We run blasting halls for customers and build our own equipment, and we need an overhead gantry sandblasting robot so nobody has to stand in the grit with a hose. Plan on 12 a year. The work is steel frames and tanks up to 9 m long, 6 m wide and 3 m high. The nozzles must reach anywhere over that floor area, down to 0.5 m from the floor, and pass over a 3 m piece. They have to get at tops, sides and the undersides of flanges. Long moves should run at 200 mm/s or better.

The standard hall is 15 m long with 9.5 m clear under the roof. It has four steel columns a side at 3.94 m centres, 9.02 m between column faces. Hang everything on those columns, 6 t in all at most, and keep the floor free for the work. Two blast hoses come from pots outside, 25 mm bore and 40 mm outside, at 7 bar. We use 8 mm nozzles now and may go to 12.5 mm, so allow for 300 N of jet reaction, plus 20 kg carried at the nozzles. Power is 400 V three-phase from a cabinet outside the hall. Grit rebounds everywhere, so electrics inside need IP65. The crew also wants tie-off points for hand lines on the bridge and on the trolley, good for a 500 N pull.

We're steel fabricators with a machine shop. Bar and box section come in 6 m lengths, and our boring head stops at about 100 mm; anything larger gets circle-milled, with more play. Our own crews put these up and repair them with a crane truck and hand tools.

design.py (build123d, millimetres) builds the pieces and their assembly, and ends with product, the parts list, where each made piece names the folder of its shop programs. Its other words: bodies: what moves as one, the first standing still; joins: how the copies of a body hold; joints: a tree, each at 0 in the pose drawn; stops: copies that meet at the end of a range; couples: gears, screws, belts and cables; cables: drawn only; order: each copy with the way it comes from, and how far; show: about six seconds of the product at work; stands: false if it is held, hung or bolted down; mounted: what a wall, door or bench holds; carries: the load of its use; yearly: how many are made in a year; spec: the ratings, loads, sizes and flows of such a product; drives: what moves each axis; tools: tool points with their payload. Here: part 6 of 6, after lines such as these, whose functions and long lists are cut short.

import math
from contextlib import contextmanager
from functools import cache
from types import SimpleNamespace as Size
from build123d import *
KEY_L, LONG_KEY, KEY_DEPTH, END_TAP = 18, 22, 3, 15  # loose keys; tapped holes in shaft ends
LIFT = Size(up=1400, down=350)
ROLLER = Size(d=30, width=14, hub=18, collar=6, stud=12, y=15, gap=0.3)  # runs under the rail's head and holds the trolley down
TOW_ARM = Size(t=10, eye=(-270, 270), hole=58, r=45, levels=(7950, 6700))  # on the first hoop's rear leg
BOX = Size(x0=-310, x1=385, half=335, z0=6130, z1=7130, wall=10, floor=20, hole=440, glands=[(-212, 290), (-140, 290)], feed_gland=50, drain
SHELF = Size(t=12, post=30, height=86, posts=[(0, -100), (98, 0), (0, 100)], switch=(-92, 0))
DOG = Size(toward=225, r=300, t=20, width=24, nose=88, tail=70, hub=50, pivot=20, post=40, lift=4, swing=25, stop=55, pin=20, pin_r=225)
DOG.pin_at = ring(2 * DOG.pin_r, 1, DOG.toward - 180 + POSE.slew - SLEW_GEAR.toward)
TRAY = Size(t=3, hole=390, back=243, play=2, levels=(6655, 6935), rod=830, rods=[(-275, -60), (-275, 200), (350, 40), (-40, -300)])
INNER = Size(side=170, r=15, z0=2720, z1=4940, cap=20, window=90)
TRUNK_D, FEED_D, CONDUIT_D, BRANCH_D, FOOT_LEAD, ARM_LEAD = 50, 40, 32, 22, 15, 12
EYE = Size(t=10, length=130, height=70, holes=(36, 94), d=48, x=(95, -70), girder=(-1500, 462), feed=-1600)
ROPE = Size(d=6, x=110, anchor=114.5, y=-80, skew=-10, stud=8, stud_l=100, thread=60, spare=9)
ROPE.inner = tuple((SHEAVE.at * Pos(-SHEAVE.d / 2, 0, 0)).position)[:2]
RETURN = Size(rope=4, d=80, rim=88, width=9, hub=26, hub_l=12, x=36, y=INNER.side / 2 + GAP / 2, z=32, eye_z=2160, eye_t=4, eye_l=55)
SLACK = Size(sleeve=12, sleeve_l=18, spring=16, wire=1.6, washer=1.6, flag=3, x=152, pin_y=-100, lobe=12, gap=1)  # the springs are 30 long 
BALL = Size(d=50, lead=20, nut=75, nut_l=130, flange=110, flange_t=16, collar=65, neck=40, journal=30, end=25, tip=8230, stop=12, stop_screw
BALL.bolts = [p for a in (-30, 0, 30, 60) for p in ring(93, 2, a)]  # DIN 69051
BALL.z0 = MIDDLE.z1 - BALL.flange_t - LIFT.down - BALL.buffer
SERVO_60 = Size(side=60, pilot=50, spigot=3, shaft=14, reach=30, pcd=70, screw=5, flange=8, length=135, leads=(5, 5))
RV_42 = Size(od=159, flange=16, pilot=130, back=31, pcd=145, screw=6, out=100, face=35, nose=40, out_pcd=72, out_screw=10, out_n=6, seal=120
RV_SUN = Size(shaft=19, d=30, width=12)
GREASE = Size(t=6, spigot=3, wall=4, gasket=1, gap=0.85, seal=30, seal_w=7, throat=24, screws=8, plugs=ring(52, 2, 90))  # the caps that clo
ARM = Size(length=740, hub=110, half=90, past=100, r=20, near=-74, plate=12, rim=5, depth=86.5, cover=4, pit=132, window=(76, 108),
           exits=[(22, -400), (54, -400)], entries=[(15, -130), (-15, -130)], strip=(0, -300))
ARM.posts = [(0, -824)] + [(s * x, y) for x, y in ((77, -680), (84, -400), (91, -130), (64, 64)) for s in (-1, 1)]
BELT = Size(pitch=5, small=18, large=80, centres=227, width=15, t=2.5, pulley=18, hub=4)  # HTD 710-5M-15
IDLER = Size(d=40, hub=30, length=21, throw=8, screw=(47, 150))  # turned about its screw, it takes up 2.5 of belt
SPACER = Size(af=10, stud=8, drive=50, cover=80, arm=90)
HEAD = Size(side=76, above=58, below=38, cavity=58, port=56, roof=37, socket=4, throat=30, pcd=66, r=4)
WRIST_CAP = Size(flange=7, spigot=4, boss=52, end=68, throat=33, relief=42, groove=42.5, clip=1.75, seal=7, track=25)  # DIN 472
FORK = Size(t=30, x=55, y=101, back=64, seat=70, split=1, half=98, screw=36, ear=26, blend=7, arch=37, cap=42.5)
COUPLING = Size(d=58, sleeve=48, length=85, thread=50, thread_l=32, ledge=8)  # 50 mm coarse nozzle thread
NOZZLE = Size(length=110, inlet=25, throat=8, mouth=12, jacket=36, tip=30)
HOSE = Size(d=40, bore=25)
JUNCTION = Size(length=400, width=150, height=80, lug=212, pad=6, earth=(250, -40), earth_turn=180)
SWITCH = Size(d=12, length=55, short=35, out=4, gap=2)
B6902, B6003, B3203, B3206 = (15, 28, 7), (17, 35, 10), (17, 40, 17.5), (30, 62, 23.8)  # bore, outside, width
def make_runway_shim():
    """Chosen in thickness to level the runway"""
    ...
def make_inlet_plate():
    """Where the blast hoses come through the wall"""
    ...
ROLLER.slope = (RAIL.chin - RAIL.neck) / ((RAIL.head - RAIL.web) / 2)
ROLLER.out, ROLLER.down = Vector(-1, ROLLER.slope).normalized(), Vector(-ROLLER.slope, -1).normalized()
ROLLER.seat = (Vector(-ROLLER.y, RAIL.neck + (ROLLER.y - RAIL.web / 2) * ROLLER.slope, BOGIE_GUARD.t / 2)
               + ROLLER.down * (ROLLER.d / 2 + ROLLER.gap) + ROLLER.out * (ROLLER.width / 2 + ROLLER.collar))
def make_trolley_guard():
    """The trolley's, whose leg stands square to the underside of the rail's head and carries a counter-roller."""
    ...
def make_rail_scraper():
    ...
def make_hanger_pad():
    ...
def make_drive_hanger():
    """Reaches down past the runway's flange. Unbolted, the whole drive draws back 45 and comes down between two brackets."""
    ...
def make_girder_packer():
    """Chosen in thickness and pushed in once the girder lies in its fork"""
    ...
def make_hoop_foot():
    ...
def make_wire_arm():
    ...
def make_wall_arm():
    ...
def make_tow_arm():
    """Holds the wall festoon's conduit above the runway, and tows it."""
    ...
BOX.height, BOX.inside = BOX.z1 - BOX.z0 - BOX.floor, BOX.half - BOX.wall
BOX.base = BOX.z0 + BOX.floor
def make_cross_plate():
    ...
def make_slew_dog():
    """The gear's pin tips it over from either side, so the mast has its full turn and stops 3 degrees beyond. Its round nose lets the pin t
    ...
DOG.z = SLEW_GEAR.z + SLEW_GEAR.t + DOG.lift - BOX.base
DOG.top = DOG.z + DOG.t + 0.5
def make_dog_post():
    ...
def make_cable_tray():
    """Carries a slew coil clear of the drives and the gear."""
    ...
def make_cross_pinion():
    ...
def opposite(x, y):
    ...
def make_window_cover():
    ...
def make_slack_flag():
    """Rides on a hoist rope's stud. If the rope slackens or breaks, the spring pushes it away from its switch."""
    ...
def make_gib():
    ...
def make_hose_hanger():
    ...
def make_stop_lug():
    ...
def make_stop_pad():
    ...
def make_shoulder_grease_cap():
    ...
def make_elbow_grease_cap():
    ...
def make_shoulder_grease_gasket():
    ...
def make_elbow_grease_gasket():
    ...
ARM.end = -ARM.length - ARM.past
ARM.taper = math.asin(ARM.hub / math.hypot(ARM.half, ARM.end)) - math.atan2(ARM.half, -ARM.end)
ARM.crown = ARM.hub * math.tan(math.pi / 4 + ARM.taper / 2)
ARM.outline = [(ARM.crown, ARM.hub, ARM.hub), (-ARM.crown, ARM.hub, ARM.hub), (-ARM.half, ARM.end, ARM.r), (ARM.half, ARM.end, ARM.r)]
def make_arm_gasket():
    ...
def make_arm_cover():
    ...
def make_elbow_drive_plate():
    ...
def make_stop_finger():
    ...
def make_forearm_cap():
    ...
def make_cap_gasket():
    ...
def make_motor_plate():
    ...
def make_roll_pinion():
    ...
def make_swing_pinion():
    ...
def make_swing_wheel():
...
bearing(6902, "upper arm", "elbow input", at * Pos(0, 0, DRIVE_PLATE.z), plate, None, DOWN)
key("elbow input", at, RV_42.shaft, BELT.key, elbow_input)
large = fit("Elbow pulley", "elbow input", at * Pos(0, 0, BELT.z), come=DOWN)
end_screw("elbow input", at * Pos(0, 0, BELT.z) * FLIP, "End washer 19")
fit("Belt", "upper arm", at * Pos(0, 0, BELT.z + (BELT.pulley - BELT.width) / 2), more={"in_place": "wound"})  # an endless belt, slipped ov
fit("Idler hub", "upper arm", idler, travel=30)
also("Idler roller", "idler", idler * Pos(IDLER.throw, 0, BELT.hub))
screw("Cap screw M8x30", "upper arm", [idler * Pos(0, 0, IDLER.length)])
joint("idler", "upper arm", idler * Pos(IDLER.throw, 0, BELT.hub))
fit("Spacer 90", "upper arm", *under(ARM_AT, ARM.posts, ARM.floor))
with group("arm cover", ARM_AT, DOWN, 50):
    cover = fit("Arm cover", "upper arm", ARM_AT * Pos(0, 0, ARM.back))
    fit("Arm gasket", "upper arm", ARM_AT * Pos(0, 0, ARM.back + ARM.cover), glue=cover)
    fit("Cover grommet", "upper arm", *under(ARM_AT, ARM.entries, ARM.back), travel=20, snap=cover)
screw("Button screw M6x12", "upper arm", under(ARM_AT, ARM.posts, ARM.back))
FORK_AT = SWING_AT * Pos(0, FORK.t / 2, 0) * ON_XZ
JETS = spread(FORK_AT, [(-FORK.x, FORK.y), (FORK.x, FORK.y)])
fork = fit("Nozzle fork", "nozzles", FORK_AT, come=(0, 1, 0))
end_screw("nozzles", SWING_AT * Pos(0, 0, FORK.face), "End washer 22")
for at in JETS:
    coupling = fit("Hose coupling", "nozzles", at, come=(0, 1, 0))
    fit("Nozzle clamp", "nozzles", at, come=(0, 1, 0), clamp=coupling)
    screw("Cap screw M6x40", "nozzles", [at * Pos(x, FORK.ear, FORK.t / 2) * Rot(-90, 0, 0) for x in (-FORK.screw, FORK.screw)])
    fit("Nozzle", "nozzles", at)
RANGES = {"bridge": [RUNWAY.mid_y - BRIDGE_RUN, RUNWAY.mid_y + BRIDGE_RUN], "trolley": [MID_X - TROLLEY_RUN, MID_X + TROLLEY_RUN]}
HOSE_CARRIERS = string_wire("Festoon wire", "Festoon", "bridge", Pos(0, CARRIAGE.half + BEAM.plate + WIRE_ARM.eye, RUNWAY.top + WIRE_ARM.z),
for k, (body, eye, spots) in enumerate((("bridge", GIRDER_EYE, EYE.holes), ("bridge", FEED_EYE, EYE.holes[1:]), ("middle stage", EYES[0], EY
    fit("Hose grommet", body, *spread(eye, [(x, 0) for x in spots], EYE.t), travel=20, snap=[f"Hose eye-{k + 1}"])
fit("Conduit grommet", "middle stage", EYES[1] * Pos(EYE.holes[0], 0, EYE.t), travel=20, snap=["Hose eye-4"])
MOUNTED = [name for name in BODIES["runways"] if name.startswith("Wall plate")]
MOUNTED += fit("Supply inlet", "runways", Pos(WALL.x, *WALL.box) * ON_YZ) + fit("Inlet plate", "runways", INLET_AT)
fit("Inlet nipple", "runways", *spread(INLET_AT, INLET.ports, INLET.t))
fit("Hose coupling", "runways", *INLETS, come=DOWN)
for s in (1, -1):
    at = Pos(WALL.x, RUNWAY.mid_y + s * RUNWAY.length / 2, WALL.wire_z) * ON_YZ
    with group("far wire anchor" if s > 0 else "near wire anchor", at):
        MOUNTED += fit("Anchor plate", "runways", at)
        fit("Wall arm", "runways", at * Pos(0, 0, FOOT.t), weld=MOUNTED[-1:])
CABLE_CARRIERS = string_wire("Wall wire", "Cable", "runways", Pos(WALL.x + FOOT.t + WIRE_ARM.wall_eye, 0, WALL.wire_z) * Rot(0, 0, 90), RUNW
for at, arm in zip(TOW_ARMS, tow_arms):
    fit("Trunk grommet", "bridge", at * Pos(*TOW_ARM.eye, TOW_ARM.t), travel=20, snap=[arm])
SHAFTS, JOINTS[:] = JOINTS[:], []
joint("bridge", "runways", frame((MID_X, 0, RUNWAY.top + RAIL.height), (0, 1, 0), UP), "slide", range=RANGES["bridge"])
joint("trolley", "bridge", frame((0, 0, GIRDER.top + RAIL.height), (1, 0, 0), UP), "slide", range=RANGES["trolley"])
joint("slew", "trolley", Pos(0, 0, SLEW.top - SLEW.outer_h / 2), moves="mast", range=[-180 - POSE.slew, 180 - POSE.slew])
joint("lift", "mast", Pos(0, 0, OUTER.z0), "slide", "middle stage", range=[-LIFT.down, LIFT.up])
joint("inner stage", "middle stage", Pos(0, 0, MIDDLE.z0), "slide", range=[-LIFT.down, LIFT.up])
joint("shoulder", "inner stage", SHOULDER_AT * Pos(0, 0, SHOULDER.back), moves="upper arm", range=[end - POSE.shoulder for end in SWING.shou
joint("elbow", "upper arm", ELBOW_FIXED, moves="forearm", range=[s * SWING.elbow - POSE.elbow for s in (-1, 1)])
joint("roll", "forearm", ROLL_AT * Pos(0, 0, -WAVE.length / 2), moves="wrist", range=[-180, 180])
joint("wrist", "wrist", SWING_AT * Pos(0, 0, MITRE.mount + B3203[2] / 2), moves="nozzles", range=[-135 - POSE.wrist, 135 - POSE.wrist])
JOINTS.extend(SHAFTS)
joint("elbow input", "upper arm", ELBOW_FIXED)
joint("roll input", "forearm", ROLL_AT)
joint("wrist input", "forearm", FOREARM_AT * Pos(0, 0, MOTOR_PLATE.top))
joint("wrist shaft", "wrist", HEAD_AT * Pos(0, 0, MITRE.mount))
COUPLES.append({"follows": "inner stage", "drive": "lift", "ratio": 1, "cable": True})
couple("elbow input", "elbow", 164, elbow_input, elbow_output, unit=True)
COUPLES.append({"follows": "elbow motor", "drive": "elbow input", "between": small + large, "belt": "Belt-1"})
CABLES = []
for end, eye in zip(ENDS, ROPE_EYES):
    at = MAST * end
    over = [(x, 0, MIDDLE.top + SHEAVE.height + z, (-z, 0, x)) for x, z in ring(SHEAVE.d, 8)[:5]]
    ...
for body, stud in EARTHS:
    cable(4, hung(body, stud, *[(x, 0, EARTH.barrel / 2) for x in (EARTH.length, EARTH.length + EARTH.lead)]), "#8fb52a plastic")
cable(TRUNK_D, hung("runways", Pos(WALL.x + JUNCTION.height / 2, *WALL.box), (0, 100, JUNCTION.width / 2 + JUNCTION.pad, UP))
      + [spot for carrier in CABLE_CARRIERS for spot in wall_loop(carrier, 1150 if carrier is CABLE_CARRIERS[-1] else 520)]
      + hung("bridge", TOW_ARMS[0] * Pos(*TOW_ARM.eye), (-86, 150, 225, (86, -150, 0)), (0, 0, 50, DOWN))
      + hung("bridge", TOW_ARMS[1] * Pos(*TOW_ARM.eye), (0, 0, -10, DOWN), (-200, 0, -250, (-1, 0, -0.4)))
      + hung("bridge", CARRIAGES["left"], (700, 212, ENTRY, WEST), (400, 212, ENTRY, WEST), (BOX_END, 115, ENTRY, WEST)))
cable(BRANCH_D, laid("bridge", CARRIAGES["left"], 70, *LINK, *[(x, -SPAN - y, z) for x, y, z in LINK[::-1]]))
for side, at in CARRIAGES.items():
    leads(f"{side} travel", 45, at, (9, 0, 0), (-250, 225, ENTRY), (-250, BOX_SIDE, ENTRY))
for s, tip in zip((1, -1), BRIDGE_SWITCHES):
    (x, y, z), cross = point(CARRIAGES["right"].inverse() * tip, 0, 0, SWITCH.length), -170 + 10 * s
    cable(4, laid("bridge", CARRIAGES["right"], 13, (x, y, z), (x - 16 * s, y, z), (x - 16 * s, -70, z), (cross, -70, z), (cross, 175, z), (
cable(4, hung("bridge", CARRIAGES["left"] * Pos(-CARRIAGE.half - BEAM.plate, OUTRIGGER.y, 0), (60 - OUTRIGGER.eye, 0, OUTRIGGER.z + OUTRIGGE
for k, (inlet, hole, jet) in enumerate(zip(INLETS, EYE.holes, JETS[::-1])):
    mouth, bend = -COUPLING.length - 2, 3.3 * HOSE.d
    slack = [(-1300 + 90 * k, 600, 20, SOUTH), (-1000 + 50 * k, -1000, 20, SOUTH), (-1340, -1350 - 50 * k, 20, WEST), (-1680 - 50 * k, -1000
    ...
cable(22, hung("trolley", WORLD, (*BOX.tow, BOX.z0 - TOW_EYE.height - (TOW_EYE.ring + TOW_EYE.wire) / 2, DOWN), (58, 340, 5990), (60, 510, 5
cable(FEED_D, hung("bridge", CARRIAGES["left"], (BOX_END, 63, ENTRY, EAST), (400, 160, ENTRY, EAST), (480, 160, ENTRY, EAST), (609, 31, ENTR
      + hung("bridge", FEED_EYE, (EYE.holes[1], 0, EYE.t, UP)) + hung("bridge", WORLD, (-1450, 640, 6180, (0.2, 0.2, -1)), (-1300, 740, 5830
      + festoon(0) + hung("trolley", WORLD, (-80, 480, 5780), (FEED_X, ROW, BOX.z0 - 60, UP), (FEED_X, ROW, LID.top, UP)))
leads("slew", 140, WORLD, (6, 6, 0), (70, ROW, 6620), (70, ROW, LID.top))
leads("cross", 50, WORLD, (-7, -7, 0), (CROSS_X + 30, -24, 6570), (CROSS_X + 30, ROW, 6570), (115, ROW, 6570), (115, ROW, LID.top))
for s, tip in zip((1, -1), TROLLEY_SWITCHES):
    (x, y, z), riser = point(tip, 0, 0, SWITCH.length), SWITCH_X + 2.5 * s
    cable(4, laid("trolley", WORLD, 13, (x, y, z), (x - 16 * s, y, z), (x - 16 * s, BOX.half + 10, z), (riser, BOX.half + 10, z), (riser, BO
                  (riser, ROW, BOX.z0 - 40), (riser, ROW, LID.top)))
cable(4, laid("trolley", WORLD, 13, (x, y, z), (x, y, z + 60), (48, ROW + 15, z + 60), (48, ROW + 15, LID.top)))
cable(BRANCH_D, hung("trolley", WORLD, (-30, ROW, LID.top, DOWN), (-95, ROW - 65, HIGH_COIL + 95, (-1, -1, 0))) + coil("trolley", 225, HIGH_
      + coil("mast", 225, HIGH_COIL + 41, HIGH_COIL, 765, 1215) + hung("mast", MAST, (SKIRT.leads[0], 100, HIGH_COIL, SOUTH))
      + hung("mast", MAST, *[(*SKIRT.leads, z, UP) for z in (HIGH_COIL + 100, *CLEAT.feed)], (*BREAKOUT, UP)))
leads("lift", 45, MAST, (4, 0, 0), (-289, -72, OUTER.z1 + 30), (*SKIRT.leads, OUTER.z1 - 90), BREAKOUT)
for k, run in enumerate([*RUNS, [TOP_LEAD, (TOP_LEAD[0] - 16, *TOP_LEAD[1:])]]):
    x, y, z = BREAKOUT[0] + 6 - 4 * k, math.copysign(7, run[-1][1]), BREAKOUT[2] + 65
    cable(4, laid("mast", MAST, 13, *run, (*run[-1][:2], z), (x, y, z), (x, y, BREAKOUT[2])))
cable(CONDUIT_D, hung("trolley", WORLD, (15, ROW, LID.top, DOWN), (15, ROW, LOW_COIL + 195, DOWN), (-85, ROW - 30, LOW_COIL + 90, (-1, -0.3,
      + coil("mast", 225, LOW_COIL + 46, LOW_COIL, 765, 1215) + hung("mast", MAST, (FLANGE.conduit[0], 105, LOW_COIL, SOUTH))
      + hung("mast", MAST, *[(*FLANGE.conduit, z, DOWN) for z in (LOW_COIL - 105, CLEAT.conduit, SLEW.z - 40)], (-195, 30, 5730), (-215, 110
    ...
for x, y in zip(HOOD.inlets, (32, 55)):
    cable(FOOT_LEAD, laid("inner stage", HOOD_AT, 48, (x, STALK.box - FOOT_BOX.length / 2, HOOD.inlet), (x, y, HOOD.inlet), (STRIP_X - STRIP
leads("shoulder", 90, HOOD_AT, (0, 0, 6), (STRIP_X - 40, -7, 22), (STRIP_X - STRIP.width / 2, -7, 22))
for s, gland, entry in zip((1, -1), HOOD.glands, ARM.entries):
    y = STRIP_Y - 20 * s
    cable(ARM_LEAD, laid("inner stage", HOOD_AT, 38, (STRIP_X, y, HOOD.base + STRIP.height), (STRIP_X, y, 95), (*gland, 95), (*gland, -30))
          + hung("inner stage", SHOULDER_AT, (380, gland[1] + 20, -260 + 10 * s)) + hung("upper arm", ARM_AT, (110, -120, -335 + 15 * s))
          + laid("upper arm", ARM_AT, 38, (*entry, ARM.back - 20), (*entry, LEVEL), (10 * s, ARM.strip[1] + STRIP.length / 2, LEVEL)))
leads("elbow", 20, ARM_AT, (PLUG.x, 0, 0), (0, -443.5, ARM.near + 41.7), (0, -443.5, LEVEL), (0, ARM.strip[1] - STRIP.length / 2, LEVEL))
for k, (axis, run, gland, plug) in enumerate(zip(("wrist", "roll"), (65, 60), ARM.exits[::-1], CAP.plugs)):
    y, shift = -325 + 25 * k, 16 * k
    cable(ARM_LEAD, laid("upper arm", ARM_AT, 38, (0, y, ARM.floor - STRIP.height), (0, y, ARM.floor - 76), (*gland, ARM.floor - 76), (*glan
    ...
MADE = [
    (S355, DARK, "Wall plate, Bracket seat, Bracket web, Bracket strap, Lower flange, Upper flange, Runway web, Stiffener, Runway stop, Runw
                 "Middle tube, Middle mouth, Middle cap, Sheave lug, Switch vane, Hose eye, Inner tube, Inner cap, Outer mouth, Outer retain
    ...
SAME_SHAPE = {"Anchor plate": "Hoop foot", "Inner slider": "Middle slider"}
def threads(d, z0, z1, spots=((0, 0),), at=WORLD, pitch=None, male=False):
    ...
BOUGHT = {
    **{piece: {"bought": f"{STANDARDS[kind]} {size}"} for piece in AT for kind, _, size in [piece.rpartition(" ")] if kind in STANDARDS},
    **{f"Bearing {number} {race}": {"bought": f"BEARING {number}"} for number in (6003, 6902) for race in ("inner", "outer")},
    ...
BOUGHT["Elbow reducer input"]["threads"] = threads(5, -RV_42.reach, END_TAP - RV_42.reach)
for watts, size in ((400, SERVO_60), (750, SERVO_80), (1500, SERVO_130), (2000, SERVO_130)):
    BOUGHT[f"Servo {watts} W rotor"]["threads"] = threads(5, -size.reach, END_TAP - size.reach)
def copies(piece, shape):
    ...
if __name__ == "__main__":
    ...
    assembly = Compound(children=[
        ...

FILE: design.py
        *copies("Cap screw M4x12", make_cap_screw(4, 12)),  # Cap screw M4x12
        *copies("Cap screw M4x30", make_cap_screw(4, 30)),  # Cap screw M4x30
        *copies("Wrist shaft", make_wrist_shaft()),  # Wrist shaft
        *copies("Bearing 6003 outer", make_bearing_ring(B6003, True)),  # Bearing 6003 outer
        *copies("Bearing 6003 inner", make_bearing_ring(B6003, False)),  # Bearing 6003 inner
        *copies("Key", make_key(KEY_L)),  # Key
        *copies("Mitre gear", make_mitre_gear()),  # Mitre gear
        *copies("End washer 22", make_plain_ring(5.3, 22, 2)),  # End washer 22
        *copies("Quill shaft", make_quill_shaft()),  # Quill shaft
        *copies("Swing wheel", make_swing_wheel()),  # Swing wheel
        *copies("Shaft sleeve", make_shaft_sleeve()),  # Shaft sleeve
        *copies("Spacer 50", make_spacer(SPACER.drive)),  # Spacer 50
        *copies("Motor plate", make_motor_plate()),  # Motor plate
        *copies("Servo 400 W", make_servo(SERVO_60)),  # Servo 400 W
        *copies("Servo 400 W rotor", make_servo_rotor(SERVO_60)),  # Servo 400 W rotor
        *copies("Cap screw M5x16", make_cap_screw(5, 16)),  # Cap screw M5x16
        *copies("Roll pinion", make_roll_pinion()),  # Roll pinion
        *copies("Set screw M4x6", make_set_screw(4, 6)),  # Set screw M4x6
        *copies("Swing pinion", make_swing_pinion()),  # Swing pinion
        *copies("Bearing 6902 outer", make_bearing_ring(B6902, True)),  # Bearing 6902 outer
        *copies("Bearing 6902 inner", make_bearing_ring(B6902, False)),  # Bearing 6902 inner
        *copies("End washer 19", make_plain_ring(5.3, 19, 2)),  # End washer 19
        *copies("Forearm cap", make_forearm_cap()),  # Forearm cap
        *copies("Cap gasket", make_cap_gasket()),  # Cap gasket
        *copies("Forearm connector", make_forearm_connector()),  # Forearm connector
        *copies("Connector nut", make_nut(20, True)),  # Connector nut
        *copies("Wrist cap", make_wrist_cap()),  # Wrist cap
        *copies("Bearing 3203 outer", make_bearing_ring(B3203, True)),  # Bearing 3203 outer
        *copies("Bearing 3203 inner", make_bearing_ring(B3203, False)),  # Bearing 3203 inner
        *copies("Circlip", make_circlip()),  # Circlip
        *copies("Wrist seal", make_plain_ring(WRIST_CAP.track, B3203[1], WRIST_CAP.seal)),  # Wrist seal
        *copies("Swing shaft", make_swing_shaft()),  # Swing shaft
        *copies("Sealing plug", make_rod(HEAD.cavity, 8)),  # Sealing plug
        *copies("Cap screw M10x80", make_cap_screw(10, 80)),  # Cap screw M10x80
        *copies("Elbow drive plate", make_elbow_drive_plate()),  # Elbow drive plate
        *copies("Motor pulley", make_pulley(BELT.small, SERVO_60.shaft, True)),  # Motor pulley
        *copies("Elbow pulley", make_pulley(BELT.large, RV_42.shaft, False)),  # Elbow pulley
        *copies("Belt", make_belt()),  # Belt
        *copies("Idler hub", make_idler_hub()),  # Idler hub
        *copies("Idler roller", make_plain_ring(IDLER.hub + 0.1, IDLER.d, IDLER.length - BELT.hub)),  # Idler roller
        *copies("Cap screw M8x30", make_cap_screw(8, 30)),  # Cap screw M8x30
        *copies("Spacer 90", make_spacer(SPACER.arm)),  # Spacer 90
        *copies("Arm cover", make_arm_cover()),  # Arm cover
        *copies("Arm gasket", make_arm_gasket()),  # Arm gasket
        *copies("Cover grommet", make_grommet(ARM.cover)),  # Cover grommet
        *copies("Nozzle fork", make_nozzle_fork()),  # Nozzle fork
        *copies("Hose coupling", make_hose_coupling()),  # Hose coupling
        *copies("Nozzle clamp", make_nozzle_clamp()),  # Nozzle clamp
        *copies("Nozzle", make_nozzle()),  # Nozzle
        *copies("Festoon wire", make_festoon_wire(WIRE_SPANS["Festoon wire"])),  # Festoon wire
        *copies("Festoon pulley", make_festoon_pulley(HOSE.d, 3)),  # Festoon pulley
        *copies("Hose grommet", make_grommet(EYE.t, HOSE.d, EYE.d)),  # Hose grommet
        *copies("Conduit grommet", make_grommet(EYE.t, CONDUIT_D, EYE.d)),  # Conduit grommet
        *copies("Supply inlet", make_junction_box(JUNCTION)),  # Supply inlet
        *copies("Inlet plate", make_inlet_plate()),  # Inlet plate
        *copies("Inlet nipple", make_inlet_nipple()),  # Inlet nipple
        *copies("Anchor plate", make_hoop_foot()),  # Anchor plate
        *copies("Runway shim", make_runway_shim()),  # Runway shim
        *copies("Washer M12", make_plain_ring(13, 24, 2.5)),  # Washer M12
        *copies("Hanger pad", make_hanger_pad()),  # Hanger pad
        *copies("Drive hanger", make_drive_hanger()),  # Drive hanger
        *copies("Bolt M12x35", make_bolt(12, 35)),  # Bolt M12x35
        *copies("Girder packer", make_girder_packer()),  # Girder packer
        *copies("Cross plate", make_cross_plate()),  # Cross plate
        *copies("Cross pinion", make_cross_pinion()),  # Cross pinion
        *copies("Bolt M10x30", make_bolt(10, 30)),  # Bolt M10x30
        *copies("Trolley guard", make_trolley_guard()),  # Trolley guard
        *copies("Rail scraper", make_rail_scraper()),  # Rail scraper
        *copies("Roller stud", make_roller_stud()),  # Roller stud
        *copies("Counter-roller", make_plain_ring(ROLLER.hub + 0.1, ROLLER.d, ROLLER.width)),  # Counter-roller
        *copies("Dog post", make_dog_post()),  # Dog post
        *copies("Slew dog", make_slew_dog()),  # Slew dog
        *copies("Stop pin", make_rod(DOG.pin, 50)),  # Stop pin
        *copies("Long dowel", make_rod(8, 70)),  # Long dowel
        *copies("Tray rod", make_threaded_rod(12, TRAY.rod)),  # Tray rod
        *copies("Cable tray", make_cable_tray()),  # Cable tray
        *copies("Gib", make_gib()),  # Gib
        *copies("Gib screw", make_gib_screw()),  # Gib screw
        *copies("Slider shim", make_slider_shim()),  # Slider shim
        *copies("Button screw M6x20", make_button_screw(6, 20)),  # Button screw M6x20
        *copies("Cap screw M6x30", make_cap_screw(6, 30)),  # Cap screw M6x30
        *copies("Lift buffer", make_plain_ring(BALL.d - BALL.stretch, BALL.collar, BALL.buffer)),  # Lift buffer
        *copies("Grease nipple", make_grease_nipple()),  # Grease nipple
        *copies("Breather", make_breather()),  # Breather
        *copies("Cap screw M6x45", make_cap_screw(6, 45)),  # Cap screw M6x45
        *copies("Nut M6", make_nut(6)),  # Nut M6
        *copies("Rope eye", make_rope_eye()),  # Rope eye
        *copies("Button screw M8x10", make_button_screw(8, 10)),  # Button screw M8x10
        *copies("Return hub", make_plain_ring(10, RETURN.hub, RETURN.hub_l)),  # Return hub
        *copies("Return sheave", make_sheave(RETURN, RETURN.width, RETURN.rope)),  # Return sheave
        *copies("Button screw M10x16", make_button_screw(10, 16)),  # Button screw M10x16
        *copies("Return stud", make_rod(ROPE.stud, ROPE.stud_l)),  # Return stud
        *copies("Slack spring", make_plain_ring(SLACK.spring - 2 * SLACK.wire, SLACK.spring, SLACK.sleeve_l)),  # Slack spring
        *copies("Washer M8", make_plain_ring(8.4, 16, SLACK.washer)),  # Washer M8
        *copies("Slack flag", make_slack_flag()),  # Slack flag
        *copies("Flag pin", make_rod(8, 60)),  # Flag pin
        *copies("Window cover", make_window_cover()),  # Window cover
        *copies("Button screw M5x8", make_button_screw(5, 8)),  # Button screw M5x8
        *copies("Gland M16", make_gland(16, 4)),  # Gland M16
        *copies("Short switch", make_rod(SWITCH.d, SWITCH.short)),  # Short switch
        *copies("Long key", make_key(LONG_KEY)),  # Long key
        *copies("Hose hanger", make_hose_hanger()),  # Hose hanger
        *copies("Stop lug", make_stop_lug()),  # Stop lug
        *copies("Stop pad", make_stop_pad()),  # Stop pad
        *copies("Stop finger", make_stop_finger()),  # Stop finger
        *copies("Roll skirt", make_roll_skirt()),  # Roll skirt
        *copies("Shoulder grease cap", make_shoulder_grease_cap()),  # Shoulder grease cap
        *copies("Elbow grease cap", make_elbow_grease_cap()),  # Elbow grease cap
        *copies("Shoulder grease gasket", make_shoulder_grease_gasket()),  # Shoulder grease gasket
        *copies("Elbow grease gasket", make_elbow_grease_gasket()),  # Elbow grease gasket
        *copies("Input seal", make_plain_ring(RV_SUN.shaft, GREASE.seal, GREASE.seal_w)),  # Input seal
        *copies("Button screw M4x16", make_button_screw(4, 16)),  # Button screw M4x16
        *copies("Cap screw M4x25", make_cap_screw(4, 25)),  # Cap screw M4x25
        *copies("Cap screw M6x25", make_cap_screw(6, 25)),  # Cap screw M6x25
        *copies("Wall wire", make_festoon_wire(WIRE_SPANS["Wall wire"])),  # Wall wire
        *copies("Festoon sheave", make_festoon_sheave()),  # Festoon sheave
        *copies("Cable pulley", make_festoon_pulley(TRUNK_D, 1)),  # Cable pulley
        *copies("Cable sheave", make_festoon_sheave()),  # Cable sheave
        *copies("Wire arm", make_wire_arm()),  # Wire arm
        *copies("Wall arm", make_wall_arm()),  # Wall arm
        *copies("Tow arm", make_tow_arm()),  # Tow arm
        *copies("Trunk grommet", make_grommet(TOW_ARM.t, TRUNK_D, TOW_ARM.hole)),  # Trunk grommet
        *copies("Handle", make_handle()),  # Handle
        *copies("Gland M50", make_gland(BOX.feed_gland, FEED_D)),  # Gland M50
    ])

product = {
    "name": "Overhead gantry sandblasting robot",
    "yearly": 12,
    "pieces": {**{piece: {"folder": SAME_SHAPE.get(piece, piece).lower().replace(" ", "_"), "material": material, "finish": finish} for material, finish, names in MADE for piece in names.split(", ")},
               **BOUGHT},

    "bodies": BODIES,
    # Welds are MAG fillets, and butt welds at splices and mitres; their beads aren't drawn. Cut plate edges are ground blunt before painting. The foam gaskets are self-adhesive.
    # Screws and nuts go in with threadlocker, and hatch, lid, shoulder hood and wrist cap are bedded on non-setting sealant
    "joins": JOINS,
    "joints": JOINTS,  # the controller keeps the hinges' ranges; slew, shoulder and elbow meet their stops a few degrees beyond
    "couples": COUPLES,
    "stops": [{"joint": "bridge", "at": RANGES["bridge"][0], "between": ["Rail guard-2", "Buffer-1"]},
              {"joint": "bridge", "at": RANGES["bridge"][1], "between": ["Rail guard-1", "Buffer-2"]},
              {"joint": "trolley", "at": RANGES["trolley"][0], "between": ["Trolley guard-2", "Buffer-7"]},
              {"joint": "trolley", "at": RANGES["trolley"][1], "between": ["Trolley guard-1", "Buffer-8"]},
              {"joint": "lift", "at": -LIFT.down, "between": ["Ball nut-1", "Lift buffer-1"]},
              {"joint": "lift", "at": LIFT.up, "between": ["Ball nut-1", "Ball screw-1"]},
              *[{"joint": "slew dog", "at": s * DOG.swing, "between": ["Slew dog-1", post]} for s, post in zip((-1, 1), DOG_STOPS)]],
    # No rating is above motor x ratio x efficiency, or above what the gearing bears. The lift's is at the middle tube; the arm moves twice as fast, with half the force.
    "drives": [{"joint": "bridge", "by": MOTORS["left travel"].by, "rated": 8000, "peak": 16000, "speed": 300, "brake": True},  # the left and the right servo together
               {"joint": "trolley", "by": MOTORS["cross"].by, "rated": 2500, "peak": 7000, "speed": 250, "brake": True},
               {"joint": "slew", "by": MOTORS["slew"].by, "rated": 1500, "peak": 2400, "speed": 18.7, "brake": True},
               {"joint": "lift", "by": MOTORS["lift"].by, "rated": 13000, "peak": 26000, "speed": 125, "brake": True},
               {"joint": "shoulder", "by": MOTORS["shoulder"].by, "rated": 1200, "peak": 3000, "speed": 21.5, "brake": True},
               {"joint": "elbow", "by": MOTORS["elbow"].by, "rated": 412, "peak": 1029, "speed": 19.9, "brake": True},
               {"joint": "roll", "by": MOTORS["roll"].by, "rated": 85, "peak": 204, "speed": 180, "brake": True},
               {"joint": "wrist", "by": MOTORS["wrist"].by, "rated": 31, "peak": 62, "speed": 215, "brake": True, "with": "roll"}],  # a roll swings the wrist by an eightieth of its angle only
    "tools": [{"on": "Nozzle fork-1", "at": point(FORK_AT, 0, FORK.y, NOZZLE.length), "payload_kg": 20}],
    # The cabinet outside the room is left out; its cables end in the junction box on the wall. It holds nine servo drives, the controller and the safety relay.
    # Rails: 400 V three-phase, 25 A, from the mains through the main switch, fuses and two contactors to the drives; 24 V DC, 10 A, from the cabinet's supply,
    # for brakes and switches; 5 V, 0.2 A an encoder, from each drive. The stop buttons and door interlocks shut the blast valves,
    # ramp bridge and trolley down at 1 m/s2, then open both contactors and drop the brakes.
    # The earth core runs to every motor, and to a stud of its own on both carriages, the trolley, the shoulder and the upper arm; the runways are earthed by their anchors.
    # Each servo has its own drive with a brake output, one screened lead for power, earth and brake, and one for its encoder:
    #   bridge    2 x 4.7 A (peak 14), 2.5 mm2: wall festoon, left carriage box, and the link along the rear girder to the right one
    #   trolley, slew  2.4 A (peak 7.2), 1 mm2: bridge festoon, trolley box
    #   lift      6 A (peak 18), 2.5 mm2: trolley box, slew coil, conduit up the mast
    #   shoulder  2.4 A (peak 7.2), 1 mm2: trolley box, slew coil, conduit down the mast, foot box, shoulder distributor
    #   elbow, roll, wrist  1.4 A (peak 4.2), 0.5 mm2: shoulder distributor, arm distributor, and a loop and plug each to roll and wrist
    #   four magnetic and five inductive switches, 10 mA each, on the controller's inputs: right carriage box (2), trolley box (3), conduit up the mast (4)
    # The lift's two end switches and its two slack-rope switches stop it. The leads fill 43% of the wall's conduit, 45% of the trolley's and 24% of the arm's;
    # from the foot box to the upper arm, power and signals have a cable each.
    "cables": CABLES,
    "order": STEPS[0],
    "show": [{"move": {"bridge": 900, "trolley": 700, "lift": 450, "slew": 40, "shoulder": -65, "elbow": 35}, "seconds": 2},
             {"move": {"trolley": 1500, "roll": 50, "wrist": 70}, "seconds": 1.5},
             {"move": {"bridge": 0, "slew": -30, "lift": -250, "elbow": -30, "roll": -50, "wrist": -70}, "seconds": 2},
             {"move": {"trolley": 0, "slew": 0, "lift": 0, "shoulder": 0, "elbow": 0, "roll": 0, "wrist": 0}, "seconds": 1.5}],
    "carries": [{"on": ["Nozzle fork-1"], "newtons": 200}],
    "stands": False,
    "mounted": MOUNTED,  # the building's anchor bolts, and the blast pots' pipes and valves behind the inlet plate, are left out
    # IP65 holds for motors, switches, boxes and plugs; the racks hang teeth down, and scrapers clear the rails.
    "spec": {"grams": 5250000, "volts": 400, "ip": 65, "loads": [{"on": "Nozzle fork-1", "newtons": 300, "way": way(FORK_AT, *DOWN)}],  # the jets' reaction with 12.5 nozzles at 7 bar
             "flows": [{"of": "air", "bar": 7, "in": point(jet, 0, 0, 2 - COUPLING.ledge), "out": point(jet, 0, 0, NOZZLE.length - 2), "bore": NOZZLE.throat} for jet in JETS]},
}
product["pieces"]["Inner cap"]["threads"] = threads(ROPE.stud, 0, INNER.cap, opposite(*ROPE.inner))
product["pieces"]["Slew shelf"]["threads"] = threads(SWITCH.d, 0, SHELF.t, [SHELF.switch], pitch=1)
